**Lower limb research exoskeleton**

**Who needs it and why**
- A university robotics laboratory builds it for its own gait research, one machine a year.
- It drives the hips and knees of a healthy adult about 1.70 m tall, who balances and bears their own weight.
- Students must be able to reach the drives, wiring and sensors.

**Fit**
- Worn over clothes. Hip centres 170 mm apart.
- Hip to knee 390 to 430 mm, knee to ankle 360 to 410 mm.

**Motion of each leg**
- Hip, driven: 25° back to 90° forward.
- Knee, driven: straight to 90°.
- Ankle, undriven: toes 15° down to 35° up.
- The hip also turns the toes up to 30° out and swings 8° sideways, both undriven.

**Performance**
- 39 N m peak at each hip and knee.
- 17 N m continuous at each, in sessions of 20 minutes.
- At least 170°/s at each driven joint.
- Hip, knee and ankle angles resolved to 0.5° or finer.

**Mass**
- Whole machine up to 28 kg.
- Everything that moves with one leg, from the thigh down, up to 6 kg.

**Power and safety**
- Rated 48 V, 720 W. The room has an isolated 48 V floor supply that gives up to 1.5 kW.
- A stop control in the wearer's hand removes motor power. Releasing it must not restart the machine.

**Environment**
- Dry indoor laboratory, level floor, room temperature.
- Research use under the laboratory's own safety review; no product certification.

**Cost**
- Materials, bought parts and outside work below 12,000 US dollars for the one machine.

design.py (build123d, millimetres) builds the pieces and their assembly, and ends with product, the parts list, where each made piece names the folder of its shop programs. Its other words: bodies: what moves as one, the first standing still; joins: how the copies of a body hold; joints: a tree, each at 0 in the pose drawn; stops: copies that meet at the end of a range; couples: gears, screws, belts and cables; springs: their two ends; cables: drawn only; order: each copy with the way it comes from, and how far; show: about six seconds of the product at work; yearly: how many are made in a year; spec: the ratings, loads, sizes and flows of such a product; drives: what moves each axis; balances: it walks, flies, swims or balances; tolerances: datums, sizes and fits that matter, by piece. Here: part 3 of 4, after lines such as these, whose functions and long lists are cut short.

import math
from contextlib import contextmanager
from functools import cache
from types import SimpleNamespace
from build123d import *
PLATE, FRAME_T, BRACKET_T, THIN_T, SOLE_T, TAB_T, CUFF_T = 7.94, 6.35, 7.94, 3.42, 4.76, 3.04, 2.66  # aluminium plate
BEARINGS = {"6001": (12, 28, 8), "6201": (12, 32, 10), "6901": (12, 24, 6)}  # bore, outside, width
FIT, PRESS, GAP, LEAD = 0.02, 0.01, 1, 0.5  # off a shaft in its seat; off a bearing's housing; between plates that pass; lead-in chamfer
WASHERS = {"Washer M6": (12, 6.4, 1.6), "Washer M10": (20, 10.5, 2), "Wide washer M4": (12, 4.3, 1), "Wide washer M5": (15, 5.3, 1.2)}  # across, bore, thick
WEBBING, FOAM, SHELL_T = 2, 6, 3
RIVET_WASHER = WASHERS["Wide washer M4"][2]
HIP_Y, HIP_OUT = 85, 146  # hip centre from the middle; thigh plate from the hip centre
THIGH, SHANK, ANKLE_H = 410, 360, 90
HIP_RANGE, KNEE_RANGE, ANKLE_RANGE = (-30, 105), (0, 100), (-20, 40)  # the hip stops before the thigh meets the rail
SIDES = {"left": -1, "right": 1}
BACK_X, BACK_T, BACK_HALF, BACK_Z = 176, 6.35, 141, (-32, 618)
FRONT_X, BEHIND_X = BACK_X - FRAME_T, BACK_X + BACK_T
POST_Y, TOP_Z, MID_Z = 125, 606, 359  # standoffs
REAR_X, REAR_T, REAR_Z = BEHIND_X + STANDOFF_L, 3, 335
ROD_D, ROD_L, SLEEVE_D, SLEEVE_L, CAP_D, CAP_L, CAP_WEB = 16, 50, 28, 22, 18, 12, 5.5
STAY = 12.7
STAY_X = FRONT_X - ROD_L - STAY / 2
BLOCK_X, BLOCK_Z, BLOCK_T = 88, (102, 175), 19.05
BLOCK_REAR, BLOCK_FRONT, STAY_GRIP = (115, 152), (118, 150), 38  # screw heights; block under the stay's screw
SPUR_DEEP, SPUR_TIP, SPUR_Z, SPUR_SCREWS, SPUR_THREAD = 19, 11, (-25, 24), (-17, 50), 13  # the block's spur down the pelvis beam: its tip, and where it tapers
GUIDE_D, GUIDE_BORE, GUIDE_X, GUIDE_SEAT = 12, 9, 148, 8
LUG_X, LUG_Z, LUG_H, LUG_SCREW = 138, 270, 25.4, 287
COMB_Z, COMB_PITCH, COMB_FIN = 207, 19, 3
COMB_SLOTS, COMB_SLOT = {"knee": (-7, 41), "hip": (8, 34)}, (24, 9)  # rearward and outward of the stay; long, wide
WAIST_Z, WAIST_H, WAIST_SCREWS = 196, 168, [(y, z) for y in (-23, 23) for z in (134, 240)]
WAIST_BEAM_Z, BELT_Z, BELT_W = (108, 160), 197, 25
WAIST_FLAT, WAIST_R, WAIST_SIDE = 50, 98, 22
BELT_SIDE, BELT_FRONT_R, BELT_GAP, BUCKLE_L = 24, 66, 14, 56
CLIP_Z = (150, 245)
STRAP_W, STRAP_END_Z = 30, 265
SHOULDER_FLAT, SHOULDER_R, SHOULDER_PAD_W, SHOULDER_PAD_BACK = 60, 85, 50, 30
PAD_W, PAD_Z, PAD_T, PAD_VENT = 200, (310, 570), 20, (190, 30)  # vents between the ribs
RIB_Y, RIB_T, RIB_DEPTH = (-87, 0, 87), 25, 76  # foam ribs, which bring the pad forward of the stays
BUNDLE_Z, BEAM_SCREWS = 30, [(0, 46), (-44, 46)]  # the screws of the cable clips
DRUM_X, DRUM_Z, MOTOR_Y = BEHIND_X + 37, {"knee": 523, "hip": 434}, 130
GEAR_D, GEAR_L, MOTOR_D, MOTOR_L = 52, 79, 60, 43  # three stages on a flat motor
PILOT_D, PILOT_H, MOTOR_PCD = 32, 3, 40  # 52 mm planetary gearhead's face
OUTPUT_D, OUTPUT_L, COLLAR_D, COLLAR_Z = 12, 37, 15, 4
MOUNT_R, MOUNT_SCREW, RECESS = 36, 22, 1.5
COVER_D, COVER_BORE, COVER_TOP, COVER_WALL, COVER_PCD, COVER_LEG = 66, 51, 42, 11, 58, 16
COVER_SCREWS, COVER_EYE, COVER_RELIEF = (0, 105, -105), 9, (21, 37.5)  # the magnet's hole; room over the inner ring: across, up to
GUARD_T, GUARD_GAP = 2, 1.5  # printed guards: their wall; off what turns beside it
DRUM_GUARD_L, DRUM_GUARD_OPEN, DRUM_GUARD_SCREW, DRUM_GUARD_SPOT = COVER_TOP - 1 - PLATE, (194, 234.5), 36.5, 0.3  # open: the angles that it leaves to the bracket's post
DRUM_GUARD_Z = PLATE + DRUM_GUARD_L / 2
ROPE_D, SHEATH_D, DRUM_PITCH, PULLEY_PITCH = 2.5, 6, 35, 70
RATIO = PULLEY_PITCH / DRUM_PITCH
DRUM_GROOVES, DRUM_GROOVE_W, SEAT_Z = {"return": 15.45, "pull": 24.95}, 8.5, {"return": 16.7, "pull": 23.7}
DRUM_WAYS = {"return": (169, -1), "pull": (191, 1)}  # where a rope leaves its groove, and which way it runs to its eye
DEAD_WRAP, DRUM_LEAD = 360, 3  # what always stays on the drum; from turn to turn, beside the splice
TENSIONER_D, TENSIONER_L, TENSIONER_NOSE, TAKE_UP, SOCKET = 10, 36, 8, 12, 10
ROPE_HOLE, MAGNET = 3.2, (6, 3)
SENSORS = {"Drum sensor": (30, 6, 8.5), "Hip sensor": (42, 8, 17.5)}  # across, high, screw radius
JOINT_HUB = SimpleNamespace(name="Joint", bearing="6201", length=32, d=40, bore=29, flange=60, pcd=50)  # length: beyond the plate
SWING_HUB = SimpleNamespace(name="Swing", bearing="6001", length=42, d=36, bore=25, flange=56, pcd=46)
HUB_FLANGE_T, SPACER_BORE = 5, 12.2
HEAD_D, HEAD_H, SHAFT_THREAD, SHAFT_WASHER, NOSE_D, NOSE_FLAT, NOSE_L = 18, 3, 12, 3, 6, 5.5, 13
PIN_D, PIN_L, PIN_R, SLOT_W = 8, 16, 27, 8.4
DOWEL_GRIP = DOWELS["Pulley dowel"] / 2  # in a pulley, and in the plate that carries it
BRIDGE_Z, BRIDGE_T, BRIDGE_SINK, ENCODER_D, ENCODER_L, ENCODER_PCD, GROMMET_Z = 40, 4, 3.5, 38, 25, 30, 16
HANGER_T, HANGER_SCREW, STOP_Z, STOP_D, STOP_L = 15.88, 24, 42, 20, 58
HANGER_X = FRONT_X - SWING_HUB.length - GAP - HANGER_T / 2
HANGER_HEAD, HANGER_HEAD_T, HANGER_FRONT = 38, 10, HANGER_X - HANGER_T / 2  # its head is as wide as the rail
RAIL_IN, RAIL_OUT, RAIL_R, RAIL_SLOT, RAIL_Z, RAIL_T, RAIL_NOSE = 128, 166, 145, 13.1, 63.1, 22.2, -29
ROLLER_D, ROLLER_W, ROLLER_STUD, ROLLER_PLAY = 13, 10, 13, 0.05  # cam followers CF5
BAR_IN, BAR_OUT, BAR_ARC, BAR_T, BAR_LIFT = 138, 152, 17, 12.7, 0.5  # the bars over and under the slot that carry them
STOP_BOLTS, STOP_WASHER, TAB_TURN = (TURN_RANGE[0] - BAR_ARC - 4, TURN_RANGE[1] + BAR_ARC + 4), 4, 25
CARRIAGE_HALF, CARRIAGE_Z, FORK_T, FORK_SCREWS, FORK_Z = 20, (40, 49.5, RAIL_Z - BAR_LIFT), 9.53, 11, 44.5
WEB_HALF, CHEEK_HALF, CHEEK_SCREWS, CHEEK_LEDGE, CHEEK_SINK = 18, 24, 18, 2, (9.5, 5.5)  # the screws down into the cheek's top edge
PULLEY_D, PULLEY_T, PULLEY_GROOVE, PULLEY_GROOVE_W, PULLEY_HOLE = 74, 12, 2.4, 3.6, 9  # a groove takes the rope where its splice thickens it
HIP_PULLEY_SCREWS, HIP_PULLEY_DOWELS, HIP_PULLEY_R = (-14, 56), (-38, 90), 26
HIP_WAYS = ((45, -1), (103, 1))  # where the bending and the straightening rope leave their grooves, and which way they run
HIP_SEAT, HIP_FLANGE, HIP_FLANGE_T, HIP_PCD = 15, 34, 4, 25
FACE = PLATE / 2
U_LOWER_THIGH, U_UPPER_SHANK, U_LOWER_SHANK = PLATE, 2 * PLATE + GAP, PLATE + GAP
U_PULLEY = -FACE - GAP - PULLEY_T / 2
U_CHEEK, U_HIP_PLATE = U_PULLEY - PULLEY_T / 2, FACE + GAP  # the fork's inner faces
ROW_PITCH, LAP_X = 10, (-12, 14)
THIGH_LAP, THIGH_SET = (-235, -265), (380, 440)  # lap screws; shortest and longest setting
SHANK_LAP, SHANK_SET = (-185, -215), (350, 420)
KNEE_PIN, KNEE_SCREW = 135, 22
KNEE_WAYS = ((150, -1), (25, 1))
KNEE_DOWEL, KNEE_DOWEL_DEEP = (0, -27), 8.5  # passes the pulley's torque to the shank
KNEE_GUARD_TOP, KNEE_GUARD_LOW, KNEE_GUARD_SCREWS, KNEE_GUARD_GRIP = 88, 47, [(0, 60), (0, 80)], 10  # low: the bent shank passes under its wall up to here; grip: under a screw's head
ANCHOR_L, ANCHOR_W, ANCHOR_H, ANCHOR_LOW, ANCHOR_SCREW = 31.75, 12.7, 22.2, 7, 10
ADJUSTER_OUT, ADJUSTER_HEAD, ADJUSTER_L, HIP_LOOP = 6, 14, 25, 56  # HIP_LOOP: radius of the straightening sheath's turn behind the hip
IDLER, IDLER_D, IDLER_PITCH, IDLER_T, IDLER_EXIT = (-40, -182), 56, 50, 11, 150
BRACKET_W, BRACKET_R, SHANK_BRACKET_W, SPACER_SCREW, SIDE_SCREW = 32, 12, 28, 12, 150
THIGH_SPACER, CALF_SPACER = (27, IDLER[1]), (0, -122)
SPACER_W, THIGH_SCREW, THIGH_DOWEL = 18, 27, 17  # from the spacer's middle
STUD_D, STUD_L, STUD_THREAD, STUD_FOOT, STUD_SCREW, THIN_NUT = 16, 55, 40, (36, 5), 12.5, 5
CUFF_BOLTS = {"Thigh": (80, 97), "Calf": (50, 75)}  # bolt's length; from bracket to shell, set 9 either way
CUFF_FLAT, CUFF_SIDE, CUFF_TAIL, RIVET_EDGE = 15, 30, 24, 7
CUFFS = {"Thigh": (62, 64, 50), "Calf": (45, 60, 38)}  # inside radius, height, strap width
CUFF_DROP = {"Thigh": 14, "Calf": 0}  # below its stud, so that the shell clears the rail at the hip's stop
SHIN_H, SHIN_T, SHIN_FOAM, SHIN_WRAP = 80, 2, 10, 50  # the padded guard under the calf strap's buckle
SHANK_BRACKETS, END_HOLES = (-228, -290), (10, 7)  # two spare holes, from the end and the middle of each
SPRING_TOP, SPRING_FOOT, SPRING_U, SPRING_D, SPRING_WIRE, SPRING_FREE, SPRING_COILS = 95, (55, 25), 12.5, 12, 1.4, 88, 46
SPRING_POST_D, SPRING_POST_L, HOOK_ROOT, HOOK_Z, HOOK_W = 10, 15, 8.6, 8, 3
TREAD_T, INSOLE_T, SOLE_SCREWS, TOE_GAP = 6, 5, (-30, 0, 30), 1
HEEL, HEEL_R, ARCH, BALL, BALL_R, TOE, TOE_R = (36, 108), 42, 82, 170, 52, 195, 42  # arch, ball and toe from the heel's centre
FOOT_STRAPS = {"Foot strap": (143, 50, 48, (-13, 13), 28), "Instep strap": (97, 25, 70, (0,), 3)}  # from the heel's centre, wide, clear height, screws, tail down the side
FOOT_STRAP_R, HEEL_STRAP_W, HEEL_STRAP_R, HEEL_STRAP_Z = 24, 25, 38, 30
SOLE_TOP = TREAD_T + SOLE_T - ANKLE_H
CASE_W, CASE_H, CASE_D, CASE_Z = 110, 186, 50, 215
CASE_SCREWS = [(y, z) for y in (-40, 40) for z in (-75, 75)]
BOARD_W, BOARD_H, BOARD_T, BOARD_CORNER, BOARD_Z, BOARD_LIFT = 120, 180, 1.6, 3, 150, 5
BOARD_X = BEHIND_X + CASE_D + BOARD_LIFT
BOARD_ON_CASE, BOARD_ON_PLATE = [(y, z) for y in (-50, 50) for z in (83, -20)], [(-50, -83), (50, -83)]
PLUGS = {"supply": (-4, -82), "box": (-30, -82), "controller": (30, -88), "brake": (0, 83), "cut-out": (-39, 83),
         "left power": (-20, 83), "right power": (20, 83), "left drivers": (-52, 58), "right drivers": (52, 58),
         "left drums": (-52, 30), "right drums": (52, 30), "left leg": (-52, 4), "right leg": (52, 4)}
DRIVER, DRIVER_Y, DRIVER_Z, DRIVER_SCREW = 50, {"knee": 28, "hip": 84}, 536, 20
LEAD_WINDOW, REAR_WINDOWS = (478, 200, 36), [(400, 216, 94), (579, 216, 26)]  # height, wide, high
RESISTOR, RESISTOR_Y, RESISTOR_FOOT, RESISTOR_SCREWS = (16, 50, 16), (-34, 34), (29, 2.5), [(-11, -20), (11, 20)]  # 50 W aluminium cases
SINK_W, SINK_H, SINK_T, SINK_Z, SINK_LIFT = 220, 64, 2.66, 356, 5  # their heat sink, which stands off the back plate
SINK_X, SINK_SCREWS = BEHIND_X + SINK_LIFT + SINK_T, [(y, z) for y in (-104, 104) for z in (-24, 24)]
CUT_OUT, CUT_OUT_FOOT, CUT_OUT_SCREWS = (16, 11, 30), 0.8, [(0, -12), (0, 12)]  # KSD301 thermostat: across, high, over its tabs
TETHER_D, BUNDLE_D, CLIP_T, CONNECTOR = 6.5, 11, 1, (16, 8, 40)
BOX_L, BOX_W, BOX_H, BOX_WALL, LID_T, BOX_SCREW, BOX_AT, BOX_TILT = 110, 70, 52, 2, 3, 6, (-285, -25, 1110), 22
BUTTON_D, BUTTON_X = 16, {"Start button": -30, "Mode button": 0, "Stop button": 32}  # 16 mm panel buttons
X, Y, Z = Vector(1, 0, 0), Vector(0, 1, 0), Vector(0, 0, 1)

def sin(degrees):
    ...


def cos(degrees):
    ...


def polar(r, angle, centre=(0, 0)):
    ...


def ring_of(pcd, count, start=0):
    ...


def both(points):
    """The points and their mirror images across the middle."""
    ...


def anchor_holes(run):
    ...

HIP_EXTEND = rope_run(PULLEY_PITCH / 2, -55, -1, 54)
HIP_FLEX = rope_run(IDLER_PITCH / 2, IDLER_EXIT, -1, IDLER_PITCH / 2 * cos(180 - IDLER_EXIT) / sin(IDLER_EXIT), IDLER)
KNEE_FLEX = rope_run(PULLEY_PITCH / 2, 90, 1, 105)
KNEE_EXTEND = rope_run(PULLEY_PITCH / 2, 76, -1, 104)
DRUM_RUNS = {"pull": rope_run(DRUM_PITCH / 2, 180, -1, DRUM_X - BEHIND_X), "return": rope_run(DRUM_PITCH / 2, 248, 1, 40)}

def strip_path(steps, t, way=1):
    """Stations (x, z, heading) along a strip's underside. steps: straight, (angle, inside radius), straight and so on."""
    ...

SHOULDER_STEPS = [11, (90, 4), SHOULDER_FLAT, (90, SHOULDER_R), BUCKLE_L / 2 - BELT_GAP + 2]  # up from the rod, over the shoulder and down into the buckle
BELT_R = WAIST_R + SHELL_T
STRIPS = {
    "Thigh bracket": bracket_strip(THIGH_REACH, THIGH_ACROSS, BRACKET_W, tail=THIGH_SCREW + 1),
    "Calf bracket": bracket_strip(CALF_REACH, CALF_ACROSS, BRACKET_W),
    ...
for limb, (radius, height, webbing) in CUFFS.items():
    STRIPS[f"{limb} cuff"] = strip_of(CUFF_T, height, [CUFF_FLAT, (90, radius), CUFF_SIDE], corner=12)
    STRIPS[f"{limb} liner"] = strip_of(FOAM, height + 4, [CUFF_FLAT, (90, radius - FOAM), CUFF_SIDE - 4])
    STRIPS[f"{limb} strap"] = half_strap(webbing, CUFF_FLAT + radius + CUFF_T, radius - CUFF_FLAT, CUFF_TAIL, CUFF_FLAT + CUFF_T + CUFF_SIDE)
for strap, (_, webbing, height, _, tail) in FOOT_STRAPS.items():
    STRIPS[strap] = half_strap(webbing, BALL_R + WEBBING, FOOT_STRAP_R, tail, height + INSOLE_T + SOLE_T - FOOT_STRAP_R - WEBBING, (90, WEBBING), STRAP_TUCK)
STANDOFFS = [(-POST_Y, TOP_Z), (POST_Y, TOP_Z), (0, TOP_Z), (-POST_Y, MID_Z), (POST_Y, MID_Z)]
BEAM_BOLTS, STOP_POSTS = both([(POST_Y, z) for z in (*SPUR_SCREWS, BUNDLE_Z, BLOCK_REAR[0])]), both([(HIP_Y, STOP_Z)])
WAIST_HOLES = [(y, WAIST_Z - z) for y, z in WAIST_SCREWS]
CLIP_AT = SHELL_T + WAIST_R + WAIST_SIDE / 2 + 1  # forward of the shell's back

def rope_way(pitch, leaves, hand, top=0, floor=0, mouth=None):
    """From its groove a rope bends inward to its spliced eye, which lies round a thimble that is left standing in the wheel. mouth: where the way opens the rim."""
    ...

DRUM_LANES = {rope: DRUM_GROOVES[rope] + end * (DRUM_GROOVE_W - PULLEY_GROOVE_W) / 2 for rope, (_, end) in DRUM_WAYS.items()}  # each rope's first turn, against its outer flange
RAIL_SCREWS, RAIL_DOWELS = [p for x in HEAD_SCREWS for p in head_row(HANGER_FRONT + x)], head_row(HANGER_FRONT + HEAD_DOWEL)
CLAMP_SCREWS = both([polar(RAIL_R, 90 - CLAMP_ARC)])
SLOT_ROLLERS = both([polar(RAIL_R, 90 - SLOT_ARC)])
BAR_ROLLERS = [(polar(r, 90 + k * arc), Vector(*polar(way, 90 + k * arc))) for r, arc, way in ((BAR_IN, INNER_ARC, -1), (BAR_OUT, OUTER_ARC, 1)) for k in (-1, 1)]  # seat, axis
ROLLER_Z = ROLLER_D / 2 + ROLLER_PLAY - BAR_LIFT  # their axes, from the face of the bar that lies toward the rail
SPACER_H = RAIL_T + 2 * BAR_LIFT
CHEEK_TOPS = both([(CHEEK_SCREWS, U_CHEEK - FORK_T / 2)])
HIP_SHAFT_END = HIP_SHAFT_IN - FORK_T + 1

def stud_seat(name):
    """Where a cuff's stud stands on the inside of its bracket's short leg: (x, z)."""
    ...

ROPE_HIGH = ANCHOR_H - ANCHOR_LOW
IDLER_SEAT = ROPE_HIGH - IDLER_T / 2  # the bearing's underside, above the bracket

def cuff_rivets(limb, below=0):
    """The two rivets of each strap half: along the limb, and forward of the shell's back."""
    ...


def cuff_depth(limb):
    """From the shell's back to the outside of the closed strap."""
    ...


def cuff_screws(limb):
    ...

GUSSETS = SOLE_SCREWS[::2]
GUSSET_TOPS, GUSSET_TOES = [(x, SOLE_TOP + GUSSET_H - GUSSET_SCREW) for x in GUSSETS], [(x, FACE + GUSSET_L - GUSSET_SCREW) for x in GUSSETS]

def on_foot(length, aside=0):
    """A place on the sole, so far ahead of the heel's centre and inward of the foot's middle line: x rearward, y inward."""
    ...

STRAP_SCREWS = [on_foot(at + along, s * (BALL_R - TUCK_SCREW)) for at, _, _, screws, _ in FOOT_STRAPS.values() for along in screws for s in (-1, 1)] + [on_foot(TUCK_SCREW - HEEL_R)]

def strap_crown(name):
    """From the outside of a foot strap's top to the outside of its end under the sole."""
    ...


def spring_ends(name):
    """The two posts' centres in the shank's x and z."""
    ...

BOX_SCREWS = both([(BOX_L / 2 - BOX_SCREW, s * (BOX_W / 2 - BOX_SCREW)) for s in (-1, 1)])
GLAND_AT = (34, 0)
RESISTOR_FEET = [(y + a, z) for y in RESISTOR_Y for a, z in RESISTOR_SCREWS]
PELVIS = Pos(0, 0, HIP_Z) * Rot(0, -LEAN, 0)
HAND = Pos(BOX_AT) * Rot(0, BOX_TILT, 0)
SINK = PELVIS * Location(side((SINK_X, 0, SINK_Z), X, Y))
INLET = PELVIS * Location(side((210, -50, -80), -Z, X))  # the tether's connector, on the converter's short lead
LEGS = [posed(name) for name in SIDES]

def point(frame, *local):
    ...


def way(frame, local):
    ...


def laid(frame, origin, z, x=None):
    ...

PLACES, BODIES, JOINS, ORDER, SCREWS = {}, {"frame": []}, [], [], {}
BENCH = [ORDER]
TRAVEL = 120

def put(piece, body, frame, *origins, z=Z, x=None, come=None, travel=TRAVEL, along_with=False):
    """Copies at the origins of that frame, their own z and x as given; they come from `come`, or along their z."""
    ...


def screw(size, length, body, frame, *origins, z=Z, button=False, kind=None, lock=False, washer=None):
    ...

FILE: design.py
def join(how, first, *others):
    JOINS.extend([first, other, how] for other in others)


def bearing(kind, holder, outer_body, inner_body, frame, origin, come=Z):
    outer = put(f"Bearing {kind} outer ring", outer_body, frame, origin, come=come, travel=30)
    put(f"Bearing {kind} inner ring", inner_body, frame, origin, along_with=True)
    join("press", outer, holder)


@contextmanager
def aside(name, frame, come, travel=TRAVEL):
    """What is put inside is built on the bench, then fitted as one."""
    BENCH.append([])
    yield
    steps = BENCH.pop()
    BENCH[-1].append({"group": name, "steps": steps})
    BENCH[-1].append({"put": [f"@{name}"], "from": way(frame, come), "travel": travel})


O = (0, 0, 0)
NAMED = {}  # the copies that joints, drives and loads refer to


def on_back(x, points):
    return [(x, y, z) for y, z in points]


def build_frame():
    NAMED["back plate"] = put("Back plate", "frame", PELVIS, (BACK_X, 0, 0), z=X, x=Y)
    put("Pelvis beam", "frame", PELVIS, (BACK_X - FRAME_T / 2, 0, 0), z=X, x=Y, come=-X)
    for (y, z), eye in zip(BEAM_SCREWS, (-Y, -Z)):
        put("Lead clip", "frame", PELVIS, (BEHIND_X, y, z), z=X, x=eye)
    screw(6, 16, "frame", PELVIS, *on_back(BEHIND_X + CLIP_T, BEAM_SCREWS), z=X)
    put("Stop post", "frame", PELVIS, *on_back(FRONT_X, STOP_POSTS), z=-X)
    put("Washer M10", "frame", PELVIS, *on_back(BEHIND_X, STOP_POSTS), z=X, travel=15)
    put("Post bolt M10x30, thread lock", "frame", PELVIS, *on_back(BEHIND_X + WASHERS["Washer M10"][2], STOP_POSTS), z=X, travel=45)
    for s in SIDES.values():
        put("Upright", "frame", PELVIS, (BACK_X - FRAME_T / 2, 0, 0), z=s * X, x=s * Y, come=-X)
    put("Standoff", "frame", PELVIS, *on_back(BEHIND_X, STANDOFFS), z=X)
    screw(6, 25, "frame", PELVIS, *on_back(FRONT_X, both([(POST_Y, MID_Z)])), z=-X)
    screw(6, 20, "frame", PELVIS, (BACK_X, 0, TOP_Z), z=-X, washer="Washer M6")


def build_stay(leg):
    """Shoulder rod, stay and waist block of one side."""
    y = leg.s * POST_Y
    with aside(f"{leg.name} shoulder rod", PELVIS, -X):
        put("Shoulder rod", "frame", PELVIS, (FRONT_X, y, TOP_Z), z=-X)
        put("Stud M6x40", "frame", PELVIS, (FRONT_X + 27, y, TOP_Z), z=X)
    put("Rod sleeve", "frame", PELVIS, (FRONT_X - ROD_L, y, TOP_Z), z=X, come=-X, travel=30)
    with aside(f"{leg.name} waist block", PELVIS, -X):
        put("Waist block", "frame", PELVIS, (0, y, 0), z=-Y, x=X)
        put("Back stay", "frame", PELVIS, (STAY_X, y, BLOCK_Z[1]), x=X)
        screw(6, 50, "frame", PELVIS, (STAY_X, y, BLOCK_Z[1] - STAY_GRIP), z=-Z)
        put("Sheath comb", "frame", PELVIS, (STAY_X, y, COMB_Z), z=leg.s * Z, x=X, come=Z, travel=TOP_Z - BLOCK_Z[1] + 20)
        screw(4, 12, "frame", PELVIS, *[(STAY_X - 10, y, COMB_Z + k * COMB_PITCH / 2) for k in (-1, 1)], z=-X)
        put("Waist rod", "frame", PELVIS, (GUIDE_X, y, BLOCK_Z[1] - GUIDE_SEAT), travel=20)
        put("Rod lug", "frame", PELVIS, (0, y, LUG_Z), x=X, travel=30)
    screw(6, 25, "frame", PELVIS, *on_back(BEHIND_X, [(y, z) for z in (*SPUR_SCREWS, *BLOCK_REAR, LUG_SCREW)]), z=X, lock=True, washer="Washer M6")
    put("Bundle clip", "frame", PELVIS, (BEHIND_X, y, BUNDLE_Z), z=X, x=-leg.out)
    screw(6, 25, "frame", PELVIS, (BEHIND_X + CLIP_T, y, BUNDLE_Z), z=X)


def adjuster(body, face):
    """A barrel adjuster and its lock nut, on a face whose z points along the sheath."""
    put("Lock nut M6", body, face, O, travel=10)
    put("Barrel adjuster", body, face, (0, 0, ADJUSTER_OUT), travel=25)


def drive_frame(leg, joint):
    return laid(PELVIS, (DRUM_X, leg.s * MOTOR_Y, DRUM_Z[joint]), leg.out, X)


def drum_seat(leg, joint, rope):
    """The face of a motor bracket that a tensioner stands on."""
    run = DRUM_RUNS[rope]
    x, z = run.anchor
    return laid(PELVIS, leg.at(DRUM_X + x, MOTOR_Y + SEAT_Z[rope], DRUM_Z[joint] + z), Vector(cos(run.heading), 0, sin(run.heading)),
                Vector(sin(run.heading), 0, -cos(run.heading)) if rope == "pull" else leg.out)


def drum_wraps(leg, joint):
    """Both drums carry rope for the hip's range, which is the wider."""
    drawn = RATIO * (leg.hip - HIP_RANGE[0] if joint == "hip" else KNEE_RANGE[1] - leg.knee)
    return {"pull": DEAD_WRAP + drawn, "return": DEAD_WRAP + RATIO * (HIP_RANGE[1] - HIP_RANGE[0]) - drawn}


def build_drive(leg, joint):
    unit, drum = drive_frame(leg, joint), f"{leg.name} {joint} drum"
    key = Vector(*polar(1, -leg.s * (DRUM_RUNS["pull"].heading + 90 + drum_wraps(leg, joint)["pull"] - DRUM_WAYS["pull"][0])))
    with aside(f"{leg.name} {joint} drive", PELVIS, X):
        motor = put("Gear motor", "frame", unit, O, x=X)
        output = put("Gear motor shaft", drum, unit, O, x=key, along_with=True)
        put("Drum key", drum, unit, O, x=key, come=key, travel=20)
        put("Right motor bracket" if leg.s > 0 else "Motor bracket", "frame", unit, O, x=X)
        screw(5, 14, "frame", unit, *[(*p, PLATE - RECESS) for p in ring_of(MOTOR_PCD, 4, 45)], button=True, lock=True)
        put("Right drum" if leg.s > 0 else "Drum", drum, unit, O, x=key)
        join("glue", output, put("Sensor magnet", drum, unit, (0, 0, OUTPUT_L)))
        with aside(f"{leg.name} {joint} drum cap", unit, Z):
            cap = put("Drum cap", "frame", unit, O, x=X)
            bearing("6901", cap, "frame", drum, unit, (0, 0, COVER_TOP - COVER_WALL), come=-Z)
        screw(3, 40, "frame", unit, *[(*polar(COVER_PCD / 2, a), COVER_TOP) for a in COVER_SCREWS], lock=True)
        put("Drum sensor", "frame", unit, (0, 0, COVER_TOP), x=X)
        _, high, r = SENSORS["Drum sensor"]
        screw(3, 10, "frame", unit, *[(0, k * r, COVER_TOP + high) for k in (-1, 1)], button=True)
        for rope in DRUM_RUNS:
            put("Rope tensioner", "frame", drum_seat(leg, joint, rope), O, x=X, travel=20)
    screw(4, 25, "frame", PELVIS, *[(FRONT_X, leg.s * (MOTOR_Y + FACE), DRUM_Z[joint] + k * MOUNT_SCREW) for k in (-1, 1)], z=-X, lock=True)
    NAMED[leg.name, joint, "motor"] = [motor, output]


def build_electrics():
    put("Board spacer", "frame", SINK, *[(*p, -SINK_T - SINK_LIFT) for p in SINK_SCREWS])
    with aside("heat sink", PELVIS, X):
        put("Heat sink", "frame", SINK, O, x=X)
        put("Brake resistor", "frame", SINK, *[(y, 0, 0) for y in RESISTOR_Y], x=X)
        put("Thermal cut-out", "frame", SINK, O, x=X)
        screw(3, 10, "frame", SINK, *[(*p, RESISTOR_FOOT[1]) for p in RESISTOR_FEET], button=True)
        screw(3, 8, "frame", SINK, *[(*p, CUT_OUT_FOOT) for p in CUT_OUT_SCREWS], button=True)
        put("Nut M3", "frame", SINK, *[(*p, -SINK_T) for p in RESISTOR_FEET + CUT_OUT_SCREWS], z=-Z, travel=15)
    screw(3, 16, "frame", SINK, *[(*p, 0) for p in SINK_SCREWS], button=True)
    put("Converter", "frame", PELVIS, (BEHIND_X, 0, CASE_Z), z=X, x=Y)
    screw(4, 12, "frame", PELVIS, *[(BACK_X, y, CASE_Z + z) for y, z in CASE_SCREWS], z=-X)
    board = laid(PELVIS, (BOARD_X, 0, BOARD_Z), X, Y)
    put("Board pillar", "frame", board, *[(*p, BEHIND_X - BOARD_X) for p in BOARD_ON_PLATE])
    screw(3, 16, "frame", PELVIS, *[(BACK_X, y, BOARD_Z + z) for y, z in BOARD_ON_PLATE], z=-X, button=True)
    put("Board spacer", "frame", board, *[(*p, -BOARD_LIFT) for p in BOARD_ON_CASE])
    put("Controller board", "frame", board, O, x=X)
    screw(3, 12, "frame", board, *[(*p, BOARD_T) for p in BOARD_ON_CASE + BOARD_ON_PLATE], button=True)
    put("Tether connector", "frame", INLET, O, x=X, travel=30)
    drivers = both([(y, DRIVER_Z) for y in DRIVER_Y.values()])
    with aside("rear plate", PELVIS, X):
        put("Rear plate", "frame", PELVIS, (REAR_X, 0, 0), z=X, x=Y)
        put("Motor driver", "frame", PELVIS, *on_back(REAR_X + REAR_T, drivers), z=X, x=Y)
        screw(3, 10, "frame", PELVIS, *[(REAR_X, y + k * DRIVER_SCREW, z + k * DRIVER_SCREW) for y, z in drivers for k in (-1, 1)], z=-X, button=True)
    screw(6, 20, "frame", PELVIS, *on_back(REAR_X + REAR_T, STANDOFFS), z=X, kind="Black screw", washer="Washer M6")


def build_hub(kind, fixed, moving, seat):
    """A hub with its bearings, screwed to its plate; seat's z points from the plate along the hub."""
    width = BEARINGS[kind.bearing][2]
    with aside(f"{moving} hub", seat, Z):
        shell = put(f"{kind.name} hub", fixed, seat, O, x=X)
        bearing(kind.bearing, shell, fixed, moving, seat, (0, 0, -PLATE), come=-Z)
        put(f"{kind.name} spacer", moving, seat, (0, 0, width - PLATE))
        bearing(kind.bearing, shell, fixed, moving, seat, (0, 0, kind.length - width))
    screw(4, 12, fixed, seat, *[(*p, HUB_FLANGE_T) for p in ring_of(kind.pcd, 4)], lock=True)


def shaft_nut(body, frame, z):
    put("Shaft washer", body, frame, (0, 0, z), travel=30)
    put("Shaft nut M8, thread lock", body, frame, (0, 0, z + SHAFT_WASHER), travel=30)


def build_pivot(fixed, moving, seat):
    """Shaft, nut and encoder of a knee or an ankle, once both plates lie in place."""
    put("Joint shaft", moving, seat, (0, 0, -2 * PLATE - GAP), x=X, come=-Z)
    shaft_nut(moving, seat, JOINT_HUB.length)
    bridge, top = seat * Rot(0, 0, 45), BRIDGE_Z + BRIDGE_T
    with aside(f"{moving} encoder", seat, Z, 60):
        put("Joint encoder", fixed, bridge, (0, 0, top), x=X)
        put("Joint encoder rotor", moving, seat, (0, 0, top), x=X, along_with=True)
        put("Encoder bridge", fixed, bridge, O, x=X, come=-Z)
        screw(3, 8, fixed, bridge, *[(*p, BRIDGE_Z) for p in ring_of(ENCODER_PCD, 2, 90)], z=-Z, button=True)
    screw(3, 40, fixed, bridge, *[(*p, top - BRIDGE_SINK) for p in ring_of(JOINT_HUB.pcd, 2)])


ROLLERS = []  # (the body that carries it, its own body, its seat)


def roller(body, seat):
    ROLLERS.append((body, f"{body} roller {1 + sum(on == body for on, _, _ in ROLLERS)}", seat))
    put("Roller stud, thread lock", body, seat, O, travel=25)
    put("Roller ring", ROLLERS[-1][1], seat, O, along_with=True)


def fork_frame(leg):
    return laid(leg.carriage, O, leg.out, -leg.s * X)

def build_carriage(leg):
    """Four rollers under the rail and four on it take weight and torque; two in the slot guide it."""
    name, body = leg.name, f"{leg.name} carriage"
    arc, low = laid(leg.carriage, leg.at(0, -HIP_OUT, 0), Z, leg.s * X), CARRIAGE_Z[2]
    high = low + SPACER_H
    with aside(body, arc, -Z):
        NAMED[name, "carriage"] = put("Hip carriage", body, arc, (0, HIP_OUT, 0), x=X)
        for seat, axis in BAR_ROLLERS:
            roller(body, laid(arc, (*seat, low - ROLLER_Z), axis))
        fork = fork_frame(leg)
        with aside(f"{name} hip cheek", fork, -Z, 60):
            cheek = put("Hip cheek", body, fork, (0, 0, U_CHEEK), x=X)
            bearing("6001", cheek, body, f"{name} thigh", fork, (0, 0, U_CHEEK - BEARINGS["6001"][2]))
            dowels = [leg.at(x, U_CHEEK - DOWEL_GRIP, z) for x, z in (polar(HIP_PULLEY_R, a) for a in HIP_PULLEY_DOWELS)]
            join("press", cheek, *put("Pulley dowel", body, leg.carriage, *dowels, z=leg.out, travel=20))
        screw(5, 20, body, arc, *[(x, HIP_OUT + u, low - CHEEK_SINK[1]) for x, u in CHEEK_TOPS], lock=True)
        screw(5, 20, body, fork, *[(k * FORK_SCREWS, FORK_Z, U_CHEEK - FORK_T) for k in (-1, 1)], z=-Z, lock=True)
        join("press", NAMED[name, "carriage"], put("Fork dowel", body, fork, (0, FORK_Z, U_CHEEK - FORK_T + 2), travel=50))
    with aside(f"{body} spacer", arc, Z):
        put("Carriage spacer", body, arc, (0, 0, low), x=X)
        for seat in SLOT_ROLLERS:
            roller(body, arc * Pos(*seat, low + ROLLER_STUD))
    with aside(f"{body} plate", arc, Z):
        NAMED[name, "bar"] = put("Carriage plate", body, arc, (0, 0, high), x=X)
        for seat, axis in BAR_ROLLERS:
            roller(body, laid(arc, (*seat, high + ROLLER_Z), axis))
    screw(6, 45, body, arc, *[(*p, high + BAR_T) for p in CLAMP_SCREWS], lock=True)


def build_rail(leg):
    name, s, at = leg.name, leg.s, leg.at
    rail = f"{name} rail"
    seat = laid(PELVIS, (FRONT_X, s * HIP_Y, 0), -X, Y + Z)
    build_hub(SWING_HUB, "frame", rail, seat)
    put("Shim ring", rail, seat, (0, 0, SWING_HUB.length))
    top, middle = RAIL_Z + RAIL_T, RAIL_Z + RAIL_T / 2
    with aside(rail, PELVIS, -X):
        NAMED[name, "rail"] = put("Hip rail", rail, leg.rail, (0, 0, middle), z=s * Z, x=X)
        NAMED[name, "hanger"] = put("Rail hanger", rail, leg.rail, (HANGER_X, 0, 0), z=X, x=Y, come=-Z)
        join("press", NAMED[name, "hanger"], *put("Rail dowel", rail, leg.rail, *[(*p, RAIL_Z - HANGER_HEAD_T) for p in RAIL_DOWELS], travel=50))
        screw(6, 35, rail, leg.rail, *[(*p, top) for p in RAIL_SCREWS], lock=True)
        for end, angle in zip(("front", "rear"), STOP_BOLTS):
            stop = leg.rail * Rot(0, 0, -s * angle) * Pos(0, s * RAIL_R, 0)
            NAMED[name, end] = put("Stop washer", rail, stop, (0, 0, top))
            put("Stop bolt M10x45", rail, stop, (0, 0, top + STOP_WASHER))
            put(*(("Rail tab", rail, stop) if end == "front" else ("Stop washer", rail, stop)), (0, 0, RAIL_Z), z=-Z, x=-at(sin(TAB_TURN), cos(TAB_TURN), 0))
            put("Stop nut M10", rail, stop, (0, 0, RAIL_Z - (TAB_T if end == "front" else STOP_WASHER)), z=-Z, travel=20)
        build_carriage(leg)
    put("Swing shaft", rail, leg.rail, (HANGER_X - HANGER_T / 2, 0, 0), z=X, come=-X)
    shaft_nut(rail, laid(leg.rail, (FRONT_X + PLATE, 0, 0), X), 0)


def link(piece, body, frame, origin, come):
    """A flat link, its sketch in the leg's x and z."""
    return put(piece, body, frame, origin, z=-Y, x=X, come=come)


def anchor_face(leg, frame, run, u):
    """The face of a sheath anchor that its adjuster stands on."""
    x, z = polar(ANCHOR_W / 2, run.heading, run.anchor)
    return laid(frame, leg.at(x, u, z), Vector(cos(run.heading), 0, sin(run.heading)))


def build_anchor(leg, body, frame, run, seat, sense, high):
    """An anchor on a plate's face at u = seat, standing outward (sense 1) or inward (-1)."""
    up, (x, z) = sense * leg.out, run.anchor
    across = Vector(cos(run.heading + 90), 0, sin(run.heading + 90))
    put("Sheath anchor", body, frame, leg.at(x, seat + sense * ANCHOR_H * high, z), z=-up if high else up, x=across, come=up, travel=30)
    screw(5, 28, body, frame, *[leg.at(x, seat + sense * ANCHOR_H, z) for x, z in anchor_holes(run)], z=up, lock=True)
    adjuster(body, anchor_face(leg, frame, run, seat + sense * (ROPE_HIGH if high else ANCHOR_LOW)))


def buckled(strap, body, crown):
    """Both halves of a strap, and their buckle; crown lies on its outside, z inward. The first half's fold is sewn down; the buckle locks the second's tail, which sets the girth."""
    halves = [put(strap, body, crown, (k * BUCKLE_L / 2, 0, 0), x=k * X, come=k * X, travel=40) for k in (-1, 1)]
    join("sew", put(f"Buckle {STRIPS[strap].width}", body, crown, O, x=X, come=-Z, travel=30), halves[0])
    return halves


def rivets(piece, body, face, *points):
    """Through webbing, with a washer on it."""
    put("Wide washer M4", body, face, *[(*p, 0) for p in points], travel=15)
    put(piece, body, face, *[(*p, RIVET_WASHER) for p in points], travel=20)


def build_cuff(leg, limb, body, bracket, name):
    """Bolt, stud, shell, strap and liner, in the frame of the bracket that carries them."""
    (x, z), (bolt, reach) = stud_seat(name), CUFF_BOLTS[limb]
    put(f"Cuff bolt M10x{bolt}", body, bracket, (x + BRACKET_T, 0, z), z=X, travel=bolt + 15)
    for along in (0, reach - STUD_L - THIN_NUT):
        put("Lock nut M10", body, bracket, (x - along, 0, z), z=-X, travel=bolt)
    cuff = laid(bracket, (x - reach, 0, z), -X, -leg.s * Z) * Pos(0, -CUFF_DROP[limb], 0)
    put("Cuff stud", body, cuff, (0, CUFF_DROP[limb], 0), z=-Z, x=X, come=Z, travel=50)
    with aside(f"{body} cuff", cuff, Z, 10):
        shell = put(f"{limb} cuff", body, cuff, O, x=X)
        crown = laid(cuff, (0, 0, cuff_depth(limb)), -Z, X)
        sewn, _ = buckled(f"{limb} strap", body, crown)
        if limb == "Calf":
            guard = put("Shin guard", body, crown, (0, 0, WEBBING), x=X, come=Y, travel=SHIN_H)
            join("sew", sewn, guard)
            join("glue", guard, put("Shin pad", body, crown, (0, 0, WEBBING + SHIN_T), x=X, come=Y))
        for k in (-1, 1):
            rivets("Cuff rivet", body, laid(cuff, (k * (CUFF_FLAT + CUFFS[limb][0] + CUFF_T + WEBBING), 0, 0), k * X, k * Y), *cuff_rivets(limb))
    screw(5, 8, body, cuff, *[(*p, CUFF_T) for p in cuff_screws(limb)], button=True, lock=True)
    join("glue", shell, put(f"{limb} liner", body, cuff, (0, 0, CUFF_T), x=X, travel=20))


U_THIGH_BRACKET, U_CALF_BRACKET = -FACE - ANCHOR_H, U_UPPER_SHANK - FACE - ANCHOR_H


def build_thigh(leg):
    name, at, out, frame = leg.name, leg.at, leg.out, leg.thigh
    thigh, carriage, idler = f"{name} thigh", f"{name} carriage", f"{name} idler"
    fork = fork_frame(leg)
    NAMED[name, "hip", "pulley"] = link("Hip pulley", carriage, leg.carriage, at(0, U_PULLEY, 0), out)
    screw(5, 20, carriage, leg.carriage, *[at(x, U_CHEEK - FORK_T, z) for x, z in (polar(HIP_PULLEY_R, a) for a in HIP_PULLEY_SCREWS)], z=-out, lock=True)
    with aside(f"{name} upper thigh", frame, out, 60):
        plate = link("Upper thigh", thigh, frame, O, out)
        pin = NAMED[name, "hip", "pin"] = put("Stop pin", thigh, frame, at(0, FACE, -PIN_R), z=-out)
        join("press", plate, pin)
        spindle = put("Hip shaft", thigh, frame, at(0, -FACE, 0), z=out, x=X, come=-out)
        screw(4, 12, thigh, frame, *[at(x, -FACE - HIP_FLANGE_T, z) for x, z in ring_of(HIP_PCD, 4, 45)], z=-out, lock=True)
        join("glue", spindle, put("Sensor magnet", thigh, frame, at(0, HIP_SHAFT_END - FACE + MAGNET[1], 0), z=-out))
        build_anchor(leg, thigh, frame, HIP_EXTEND, -FACE, -1, False)
    with aside(f"{name} hip plate", fork, Z, 60):
        outer = put("Hip plate", carriage, fork, (0, 0, U_HIP_PLATE), z=-Z, x=-X)
        bearing("6001", outer, carriage, thigh, fork, (0, 0, U_HIP_PLATE), come=-Z)
    screw(5, 20, carriage, fork, *[(k * FORK_SCREWS, FORK_Z, U_HIP_PLATE + FORK_T) for k in (-1, 1)], kind="Black screw", lock=True)
    put("Hip sensor", carriage, fork, (0, 0, U_CHEEK - FORK_T), z=-Z, x=Y, travel=40)
    _, high, r = SENSORS["Hip sensor"]
    screw(3, 12, carriage, fork, *[(k * r, 0, U_CHEEK - FORK_T - high) for k in (-1, 1)], z=-Z, button=True)

    x, z = THIGH_SPACER
    with aside(f"{name} thigh spacer", frame, -out, 40):
        spacer = put("Thigh spacer", thigh, frame, at(x, -FACE, z), z=-out, x=X)
        join("press", spacer, *put("Bracket dowel", thigh, frame, *[at(x + k * THIGH_DOWEL, FACE - 1, z) for k in (-1, 1)], z=-out, travel=40))
    bracket, wheel = laid(frame, at(x, U_THIGH_BRACKET, z), -out, -X), laid(frame, at(IDLER[0], U_THIGH_BRACKET, IDLER[1]), out)
    with aside(f"{name} thigh bracket", frame, -out, 40):
        put("Thigh bracket", thigh, bracket, O, x=X)
        put("Idler axle", thigh, wheel, O)
        shaft_nut(thigh, laid(wheel, O, -Z), BRACKET_T)
        with aside(idler, wheel, Z, 30):
            disc = put("Idler wheel", idler, wheel, (0, 0, ROPE_HIGH), z=-Z)
            bearing("6201", disc, idler, thigh, wheel, (0, 0, IDLER_SEAT), come=-Z)
        screw(5, 12, thigh, wheel, (0, 0, IDLER_SEAT + BEARINGS["6201"][2]), lock=True, washer="Wide washer M5")
        build_anchor(leg, thigh, frame, HIP_FLEX, U_THIGH_BRACKET, 1, True)
        screw(5, 8, thigh, bracket, (SIDE_SCREW, 0, 0), z=-Z, button=True, lock=True, washer="Wide washer M5")
    screw(6, 40, thigh, bracket, *[(k * THIGH_SCREW, 0, BRACKET_T) for k in (-1, 1)], lock=True, washer="Washer M6")
    build_cuff(leg, "Thigh", thigh, bracket, "Thigh bracket")


def knee_seat(leg):
    return laid(leg.thigh, leg.at(0, FACE, -THIGH), -leg.out, X if leg.s > 0 else -Z)


def ankle_seat(leg):
    return laid(leg.shank, leg.at(0, U_LOWER_SHANK + FACE, -SHANK), leg.out, X - leg.s * Z)


def build_shank(leg):
    name, at, out, frame = leg.name, leg.at, leg.out, leg.shank
    thigh, shank, knee = f"{name} thigh", f"{name} shank", leg.thigh * Pos(0, 0, -THIGH)
    plate = link("Lower thigh", thigh, knee, at(0, U_LOWER_THIGH, 0), out)
    screw(5, 14, thigh, leg.thigh, *[at(x, U_LOWER_THIGH + FACE, z) for x in LAP_X for z in THIGH_LAP], z=out, lock=True)
    pin = NAMED[name, "knee", "pin"] = put("Stop pin", thigh, knee, at(PIN_R * cos(KNEE_PIN), FACE, PIN_R * sin(KNEE_PIN)), z=out)
    join("press", plate, pin)
    for run in (KNEE_FLEX, KNEE_EXTEND):
        build_anchor(leg, thigh, knee, run, U_LOWER_THIGH + FACE, 1, True)
    build_hub(JOINT_HUB, thigh, shank, knee_seat(leg))
    put("Shim ring", shank, frame, at(0, U_LOWER_THIGH + FACE, 0), z=out)
    face, (x, z) = U_UPPER_SHANK + FACE, KNEE_DOWEL
    with aside(f"{name} upper shank", frame, out):
        plate = NAMED[name, "upper shank"] = link("Upper shank", shank, frame, at(0, U_UPPER_SHANK, 0), out)
        join("press", plate, put("Pulley dowel", shank, frame, at(x, face - DOWEL_GRIP, z), z=out, travel=20))
    build_pivot(thigh, shank, knee_seat(leg))
    put("Right knee pulley" if leg.s > 0 else "Knee pulley", shank, frame, at(0, face + PULLEY_T / 2, 0), z=out, x=-leg.s * X)
    screw(6, 12, shank, frame, *[at(k * KNEE_SCREW, face + PULLEY_T - 6.5, 0) for k in (-1, 1)], z=out, kind="Black screw", lock=True)

    plate = link("Lower shank", shank, frame, at(0, U_LOWER_SHANK, -SHANK), -out)
    screw(5, 14, shank, frame, *[at(x, face, z) for x in LAP_X for z in SHANK_LAP], z=out, lock=True)
    pin = NAMED[name, "ankle", "pin"] = put("Stop pin", shank, frame, at(0, U_LOWER_SHANK + FACE, PIN_R - SHANK), z=-out)
    join("press", plate, pin)
    x, z = CALF_SPACER
    put("Bracket spacer", shank, frame, at(x, U_UPPER_SHANK - FACE, z), z=-out, x=X, travel=40)
    bracket = laid(frame, at(x, U_CALF_BRACKET, z), -out, X)
    put("Calf bracket", shank, bracket, O, x=X, travel=30)
    screw(6, 40, shank, bracket, *[(k * SPACER_SCREW, 0, BRACKET_T) for k in (-1, 1)], lock=True, washer="Washer M6")
    build_cuff(leg, "Calf", shank, bracket, "Calf bracket")
    for z in SHANK_BRACKETS:
        bracket = laid(frame, at(0, U_LOWER_SHANK - FACE, z), -out, X)
        put("Shank bracket", shank, bracket, O, x=X, travel=30)
        screw(5, 10, shank, bracket, *[(k * SPACER_SCREW, 0, THIN_T) for k in (-1, 1)], lock=True)


def build_foot(leg):
    name, at, out, frame = leg.name, leg.at, leg.out, leg.foot
    shank, foot = f"{name} shank", f"{name} foot"
    build_hub(JOINT_HUB, shank, foot, ankle_seat(leg))
    put("Shim ring", foot, frame, at(0, FACE, 0), z=out, come=-out, travel=20)
    with aside(foot, frame, -out, 40):
        NAMED[name, "ankle plate"] = link("Ankle plate", foot, frame, O, out)
        flat = dict(z=-leg.s * Z, x=X)
        sole = put("Sole plate", foot, frame, (0, 0, SOLE_TOP - SOLE_T / 2), come=-Z, **flat)
        put("Sole gusset", foot, frame, *[at(x, -FACE, SOLE_TOP) for x in GUSSETS], z=-leg.s * X, x=-out, come=Z, travel=40)
        under = SOLE_TOP - SOLE_T
        screw(5, 16, foot, frame, *[at(x, -y, under) for x, y in [(x, 0) for x in SOLE_SCREWS] + GUSSET_TOES], z=-Z, button=True, lock=True)
        screw(5, 20, foot, frame, *[at(x, FACE, z) for x, z in GUSSET_TOPS], z=out, lock=True)
        insole = put("Insole", foot, frame, (0, 0, SOLE_TOP + INSOLE_T / 2), come=Z, **flat)
        toe = put("Toe pad", foot, frame, (0, 0, SOLE_TOP - SOLE_T / 2), come=-Z, **flat)
        join("glue", insole, sole, toe)
        straps = {strap: buckled(strap, foot, laid(frame, at(on_foot(length)[0], -HEEL[1], under - WEBBING + strap_crown(strap)), -Z, Y)) for strap, (length, *_) in FOOT_STRAPS.items()}
        stay = put("Heel stay", foot, frame, at(STRAP_SCREWS[-1][0], -HEEL[1], under - WEBBING), x=X, come=X, travel=30)
        screw(4, 8, foot, frame, *[at(x, -y, under - WEBBING) for x, y in STRAP_SCREWS], z=-Z, button=True, lock=True, washer="Wide washer M4")
        join("glue", put("Tread", foot, frame, (0, 0, TREAD_T / 2 - ANKLE_H), come=-Z, **flat), sole, toe)
        heel = at(HEEL[0] + HEEL_R + 3 * WEBBING, -HEEL[1], SOLE_TOP + INSOLE_T + HEEL_STRAP_Z)
        join("sew", put("Heel strap", foot, frame, heel, z=-X, x=Y, come=Z), stay, *straps["Instep strap"])
    build_pivot(shank, foot, ankle_seat(leg))
    for body, place, (x, z), u in ((shank, leg.shank, (SPRING_TOP, SHANK_BRACKETS[0]), U_LOWER_SHANK - FACE), (foot, frame, SPRING_FOOT, FACE)):
        put("Spring post", body, place, at(x, u, z), z=out, travel=30)
        screw(5, 20, body, place, at(x, u + SPRING_POST_L, z), z=out, lock=True)
    top, low = (at(p.X, SPRING_U, p.Y) for p in spring_ends(name))
    down = (low - top).normalized()
    NAMED[name, "spring"] = put(f"{name.capitalize()} ankle spring", shank, leg.shank, top + down * SPRING_POST_D / 2, z=down, come=out, travel=30)
    NAMED[name, "hooks"] = [point(leg.shank, p) for p in (top + down * SPRING_POST_D / 2, low - down * SPRING_POST_D / 2)]


def build_harness():
    put("Waist beam", "frame", PELVIS, (BLOCK_X - FRAME_T, 0, 0), z=X, x=Y, come=-X)
    screw(6, 16, "frame", PELVIS, *on_back(BLOCK_X - FRAME_T, both([(POST_Y, z) for z in BLOCK_FRONT])), z=-X, lock=True)
    waist = laid(PELVIS, (BLOCK_X - FRAME_T, 0, WAIST_Z), -X, Y)
    with aside("waist support", PELVIS, Z, 150):  # its belt slips down behind the riser
        shell = put("Waist shell", "frame", waist, O, x=X)
        for s in SIDES.values():
            face = laid(waist, (s * (WAIST_FLAT + BELT_R), 0, CLIP_AT), s * X, Y)
            put("Strap clip", "frame", face, *[(WAIST_Z - z, 0, 0) for z in CLIP_Z], x=X)
            put("Clip rivet", "frame", face, *[(WAIST_Z - z, 0, 5) for z in CLIP_Z], travel=20)
        join("glue", shell, put("Waist pad", "frame", waist, (0, 0, SHELL_T), x=X))
        belt = put("Waist belt", "frame", waist, (0, WAIST_Z - BELT_Z, -FRAME_T - WEBBING), x=X, come=-Y)
        for s in SIDES.values():
            rivets("Belt rivet", "frame", laid(waist, (s * (WAIST_FLAT + BELT_R + WEBBING), WAIST_Z - BELT_Z, CLIP_AT), s * X), (0, 0))
        join("sew", belt, put(f"Buckle {BELT_W}", "frame", waist, (0, WAIST_Z - BELT_Z, BELT_R + BELT_SIDE + BELT_FRONT_R + WEBBING), z=-Z, x=X, come=Z))
    screw(5, 10, "frame", waist, *[(*p, SHELL_T) for p in WAIST_HOLES], button=True, washer="Wide washer M5")
    ribs = put("Pad rib", "frame", PELVIS, *[(BACK_X, y, 0) for y in RIB_Y], z=Y, x=-X, come=-X)
    join("glue", NAMED["back plate"], *ribs)
    join("glue", put("Back pad", "frame", PELVIS, (BACK_X - RIB_DEPTH, 0, sum(PAD_Z) / 2), z=-X, x=Y), *ribs)
    for y in (-POST_Y, POST_Y):
        x = STAY_X - STAY / 2
        top = laid(PELVIS, (x, y, TOP_Z), -X, Z)
        upper = put("Shoulder strap", "frame", top, O, x=X, travel=30)
        put("Rib strap", "frame", top, (STRAP_END_Z - TOP_Z, 0, 0), x=X, travel=30)
        (crest, bend, _), *_, (end, chest, _) = strip_path(SHOULDER_STEPS, WEBBING)[4:]
        join("glue", upper, put("Shoulder pad", "frame", top, (crest - WEBBING, 0, bend - SHOULDER_PAD_BACK), z=-X, x=Z, travel=20))
        # The rib strap's tail slides through the buckle, and draws the frame to the back
        join("sew", put(f"Buckle {STRAP_W}", "frame", top, (end - BELT_GAP, 0, chest), z=-Z, x=X, come=Z, travel=30), upper)
        put("Rod cap", "frame", PELVIS, (x - WEBBING, y, TOP_Z), z=-X, travel=20)
        screw(6, 35, "frame", PELVIS, (x - WEBBING - CAP_WEB, y, TOP_Z), z=-X)
        screw(5, 14, "frame", PELVIS, (x - WEBBING, y, STRAP_END_Z), z=-X, button=True, lock=True, washer="Wide washer M5")


def build_guards(leg):
    """Over the drums and the knee pulley, once the ropes are in."""
    for joint in DRUM_Z:
        unit = drive_frame(leg, joint)
        put("Drum guard", "frame", unit, (0, 0, DRUM_GUARD_Z), z=-leg.s * Z, x=X, come=Z, travel=50)
        screw(3, 8, "frame", unit, (DRUM_GUARD_SPOT - GUARD_T - COVER_D / 2, 0, DRUM_GUARD_SCREW), z=-X, button=True)
    thigh, knee, face = f"{leg.name} thigh", leg.thigh * Pos(0, 0, -THIGH), U_LOWER_THIGH + FACE
    put("Knee guard", thigh, knee, leg.at(0, face, 0), z=leg.out, x=-leg.s * X, travel=50)
    screw(3, 16, thigh, knee, *[leg.at(x, face + KNEE_GUARD_GRIP, z) for x, z in KNEE_GUARD_SCREWS], z=leg.out, button=True)


def build_button_box():
    """It is in the wearer's hands, at the end of its cable."""
    with aside("button box", HAND, -X):
        put("Button box", "frame", HAND, O, x=X)
        put("Cable gland", "frame", HAND, (*GLAND_AT, -BOX_H), z=-Z, travel=30)
        put("Gland nut", "frame", HAND, (*GLAND_AT, BOX_WALL - BOX_H))
        with aside("box lid", HAND, Z):
            put("Box lid", "frame", HAND, O, x=X)
            for button, x in BUTTON_X.items():
                put(button, "frame", HAND, (x, 0, LID_T))
            put("Button nut", "frame", HAND, *[(x, 0, 0) for x in BUTTON_X.values()], z=-Z)
        put("Lid screw", "frame", HAND, *[(*p, LID_T) for p in BOX_SCREWS], travel=20)


build_frame()
for leg in LEGS:
    for joint in DRUM_Z:
        build_drive(leg, joint)
for leg in LEGS:
    build_stay(leg)
    build_rail(leg)
build_electrics()
for leg in LEGS:
    build_thigh(leg)
    build_shank(leg)
    build_foot(leg)
build_harness()
for leg in LEGS:
    build_guards(leg)
build_button_box()


# ---- Ropes, sheaths and leads
# Supply rails:
#   48 V from an isolated 1.5 kW floor supply, fused there at 25 A, by the tether (2 x 2 mm2, thin wall) and its XT60 connector to the converter: 15 A rated, 30 A at peak.
#   24 V, 30 A, and 60 A for 5 s, from the converter, which limits its own current, by 6 mm2 wires to the controller board (J1, XT60).
#   Motor rail, 24 V, through two 60 A relays in series (K1, K2), and a 15 A fuse for each driver (J2 to J5). Four motors take 28.8 A rated and 57.6 A at peak; the controller holds them to 26 A in lasting use.
#   Above 27 V the board's chopper puts the braking energy into two 3.3 ohm resistors in parallel (J13): 440 W, against 260 W from four motors at their rating.
#   Logic and relay coils, 24 V, by a fuse of their own ahead of the relays; 3.3 V, 1 A from the board's regulator: controller module, encoders and the drivers' inputs.
# Each gear motor: its own driver, by one lead (3 x 1 mm2 and the Hall wires); 7.2 A rated. The driver itself holds it to 14.4 A, the gearhead's peak torque.
#   Driver signals and current sense are at J6 (left) and J7 (right).
# Drum encoders: J8 and J9. Hip, knee and ankle encoders: J10 and J11, through each leg's grey bundle.
# Button box: J12. The stop button has two contacts, one in the feed of all relay coils and one in their return. Either drops the holding relay K3,
#   as do the heat sink's cut-out (J14) and the watchdog; only the start button picks it up again. The drivers are enabled once K2 has closed on a charged rail.
# There are no brakes and no fan.
# Ropes: heat-set UHMWPE braid, breaking at 9 kN, in PTFE-lined sheaths; a drum pulls 0.86 kN rated and 1.7 kN at its peak.
# Each rope ends in two locked Brummel eyes with stitched, tapered tails of 75 mm; the drum's eye is spliced after the rope is threaded.

CABLES = []
SHEATH, ROPE, LEAD_BLACK, LEAD_GREY, LEAD_RED = "#b4b0a4 plastic", "#c8c8c4 fabric", "black rubber", "#8c8c8a rubber", "#b02020 rubber"


def station(body, frame, local, heading=None):
    return body, Vector(point(frame, Vector(local))), heading and Vector(way(frame, heading))


def cable(d, finish, *stations):
    """Where a station has no heading, the cable runs on smoothly from its neighbours."""
    through = []
    for k, (body, at, heading) in enumerate(stations):
        before, after = stations[max(k - 1, 0)][1], stations[min(k + 1, len(stations) - 1)][1]
        heading = heading or sum((v.normalized() for v in (at - before, after - at) if v.length), Vector()).normalized()
        through.append([body, [round(v, 1) for v in at], [round(v, 3) for v in heading]])
    CABLES.append({"d": d, "finish": finish, "through": through})


def route(leg, body, frame, *points):
    """Stations at (x, u, z) or (x, u, z, heading in the link's plane)."""
    return [station(body, frame, leg.at(*p[:3]), Vector(cos(p[3]), 0, sin(p[3])) if p[3:] else None) for p in points]


def wound(leg, body, frame, centre, radii, start, end, u, climb=0):
    """Stations round a wheel or a coil, from one angle to another, climbing outward by so much a turn."""
    count = math.ceil(abs(end - start) / 90)
    angles = [start + (end - start) * k / count for k in range(count + 1)]
    (a, b), hand = radii, math.copysign(1, end - start)
    return [station(body, frame, leg.at(centre[0] + a * cos(t), u + climb * abs(t - start) / 360, centre[1] + b * sin(t)), hand * Vector(-a * sin(t), 0, b * cos(t))) for t in angles]


def carried(body, stations, *which):
    return [(body, *s[1:]) if k in which or k - len(stations) in which else s for k, s in enumerate(stations)]


def bowden(leg, joint, rope, way_down, frame, run, u, joint_end):
    """One rope from its drum to its pulley, and the sheath between the drum's tensioner and the thigh's adjuster."""
    thigh, r, start, seat = f"{leg.name} thigh", DRUM_PITCH / 2, DRUM_RUNS[rope], drum_seat(leg, joint, rope)
    leaves, hand, axis, turning = start.heading - 90 * start.hand, DRUM_WAYS[rope][1], PELVIS * Pos(DRUM_X, 0, DRUM_Z[joint]), f"{leg.name} {joint} drum"
    anchored, lane = leaves + hand * drum_wraps(leg, joint)[rope], MOTOR_Y + DRUM_LANES[rope]
    eye = rope_way(DRUM_PITCH, anchored, hand)
    drum = (route(leg, turning, axis, (eye.arc[-1][0], lane, eye.arc[-1][1], eye.heading + 180))
            + carried(turning, wound(leg, "frame", axis, (0, 0), (r, r), anchored, leaves, lane, -hand * DRUM_LEAD), 0))
    end = [polar(ANCHOR_W / 2 + ADJUSTER_OUT + ADJUSTER_HEAD - depth, run.heading, run.anchor) for depth in (-1, SOCKET - 1)]
    sheath = ([station("frame", seat, (0, 0, TENSIONER_L - depth), Z) for depth in (SOCKET - 1, -1)] + way_down
              + route(leg, thigh, frame, *[(x, u, z, run.heading + 180) for x, z in end]))
    x, z = polar(-ANCHOR_W / 2, run.heading, run.anchor)
    cable(SHEATH_D, SHEATH, *sheath)
    cable(ROPE_D, ROPE, *drum, station("frame", seat, (0, 0, -TENSIONER_NOSE), Z), *sheath, *route(leg, thigh, frame, (x, u, z, run.heading + 180)), *joint_end)


def rope_leg(leg):
    """The sheaths bow outward past the hip: they keep slack over all of its ranges, with the thigh at its longest."""
    s, thigh, knee, r = leg.s, f"{leg.name} thigh", leg.thigh * Pos(0, 0, -THIGH), (PULLEY_PITCH / 2,) * 2
    on_frame, on_thigh = (lambda *p: route(leg, "frame", PELVIS, *p)), (lambda *p: route(leg, thigh, leg.thigh, *p))
    u, disc = U_LOWER_THIGH + FACE + ROPE_HIGH, U_UPPER_SHANK + FACE + PULLEY_T / 2

    def in_comb(joint, slant):
        x, y = COMB_SLOTS[joint]
        return [station("frame", PELVIS, leg.at(STAY_X + x, POST_Y + y, COMB_Z), leg.at(0, sin(slant), -cos(slant)))]

    def on_pulley(body, frame, start, way, turned, u):
        """Round the groove, and in along the rope's way to its eye."""
        leaves, hand = way[0] + turned, way[1]
        inward = rope_way(PULLEY_PITCH, leaves, hand)
        rim = wound(leg, thigh, frame, (0, 0), r, start, start + hand * (hand * (leaves - start) % 360), u)
        return carried(body, rim, -1) + route(leg, body, frame, (inward.arc[-1][0], u, inward.arc[-1][1], inward.heading))

    bowden(leg, "knee", "pull", on_frame((83, 172, 494), (21, 214, 468), (-24, 270, 426), (-51, 316, 368), (-62, 355, 261))
           + on_thigh((-121, 100, -35), (-59, 72, -117), (-5, 38, -208)), knee, KNEE_EXTEND, u,
           on_pulley(f"{leg.name} shank", knee, KNEE_EXTEND.heading + 90, KNEE_WAYS[1], leg.knee, disc + PULLEY_GROOVE))
    bowden(leg, "knee", "return", on_frame((155, 142, 412), (124, 144, 320)) + in_comb("knee", 19) + on_frame((102, 238, 118), (107, 334, 72))
           + on_thigh((10, 168, -4), (20, 132, -110), (34, 50, -196)), knee, KNEE_FLEX, u,
           on_pulley(f"{leg.name} shank", knee, 0, KNEE_WAYS[0], leg.knee, disc - PULLEY_GROOVE))
    rise = math.degrees(math.atan2(-IDLER[1], -IDLER[0]) + math.asin((IDLER_PITCH + PULLEY_PITCH) / 2 / math.hypot(*IDLER)))
    wheel = carried(f"{leg.name} idler", wound(leg, thigh, leg.thigh, IDLER, (IDLER_PITCH / 2,) * 2, IDLER_EXIT + 90, rise + 270, U_PULLEY), 1)
    bowden(leg, "hip", "pull", on_frame((62, 177, 416), (-3, 234, 410), (-60, 298, 385), (-103, 350, 349), (-135, 372, 267))
           + on_thigh((-236, 44, -34), (-168, 2, -124)), leg.thigh, HIP_FLEX, U_PULLEY,
           wheel + on_pulley(f"{leg.name} carriage", leg.thigh, rise + 90, HIP_WAYS[0], leg.hip, U_PULLEY + s * PULLEY_GROOVE))
    turn = polar(HIP_LOOP, HIP_EXTEND.heading + 90, polar(ANCHOR_W / 2 + ADJUSTER_OUT + ADJUSTER_HEAD + 4, HIP_EXTEND.heading, HIP_EXTEND.anchor))
    bowden(leg, "hip", "return", in_comb("hip", 12) + on_frame((138, 196, 74))
           + wound(leg, thigh, leg.thigh, turn, (HIP_LOOP,) * 2, HIP_EXTEND.heading + 90, HIP_EXTEND.heading - 90, U_PULLEY)[:-1], leg.thigh, HIP_EXTEND, U_PULLEY,
           on_pulley(f"{leg.name} carriage", leg.thigh, HIP_EXTEND.heading + 90, HIP_WAYS[1], leg.hip, U_PULLEY - s * PULLEY_GROOVE))


def plug(name, aside=0, into=True):
    """The last stations of a lead that ends on the board."""
    y, z = PLUGS[name]
    ends = [station("frame", PELVIS, (BOARD_X + BOARD_T + lift, y + aside, BOARD_Z + z), -X) for lift in (10, 1)]
    return ends if into else [(body, at, -heading) for body, at, heading in ends[::-1]]

def wire_frame(leg):
    n, s, top = leg.name, leg.s, BOARD_X + BOARD_T
    on_frame = lambda *p: route(leg, "frame", PELVIS, *p)
    for k, (joint, z) in enumerate(DRUM_Z.items()):
        y, terminals = DRIVER_Y[joint], (REAR_X + REAR_T + 7, DRIVER_Z - DRIVER / 2)
        lead_z = LEAD_WINDOW[0] + (6 if joint == "knee" else -6)
        cable(4, "#8c2020 rubber", *plug(f"{n} power", s * (12 * k - 6), False), *on_frame((top + 34, 20 + 14 * k, 290), (275, y - 10, 420), (terminals[0], y - 10, terminals[1], 90)))
        cable(3.5, LEAD_BLACK, *plug(f"{n} drivers", 0, False), *on_frame((top + 34, 56 + 6 * k, 260), (281, y + 10, 420), (terminals[0], y + 10, terminals[1], 90)))
        cable(5, LEAD_BLACK, *on_frame((terminals[0], y, terminals[1], -90), (REAR_X + 2, 24 + 18 * k, lead_z, 190),
                                       (DRUM_X + MOTOR_D / 2 * cos(45), 20 + 14 * k, z + MOTOR_D / 2 * sin(45 if k else -45), 225 if k else 135)))
        face = MOTOR_Y + COVER_TOP + 4
        cable(2.5, LEAD_BLACK, *on_frame((DRUM_X + SENSORS["Drum sensor"][0] / 2, face, z, 0), (DRUM_X + 36, face, z - 2), (274 + 4 * k, 150, z - 40), (272 + 4 * k, 146, 345), (top + 30, 70, 215)),
              *plug(f"{n} drums"))


def encoder_lead(body, seat):
    """From an encoder's grommet outward."""
    return [station(body, seat * Rot(0, 0, 45), (0, ENCODER_D / 2 + out, BRIDGE_Z + BRIDGE_T + GROMMET_Z), Y) for out in (5, 12)]
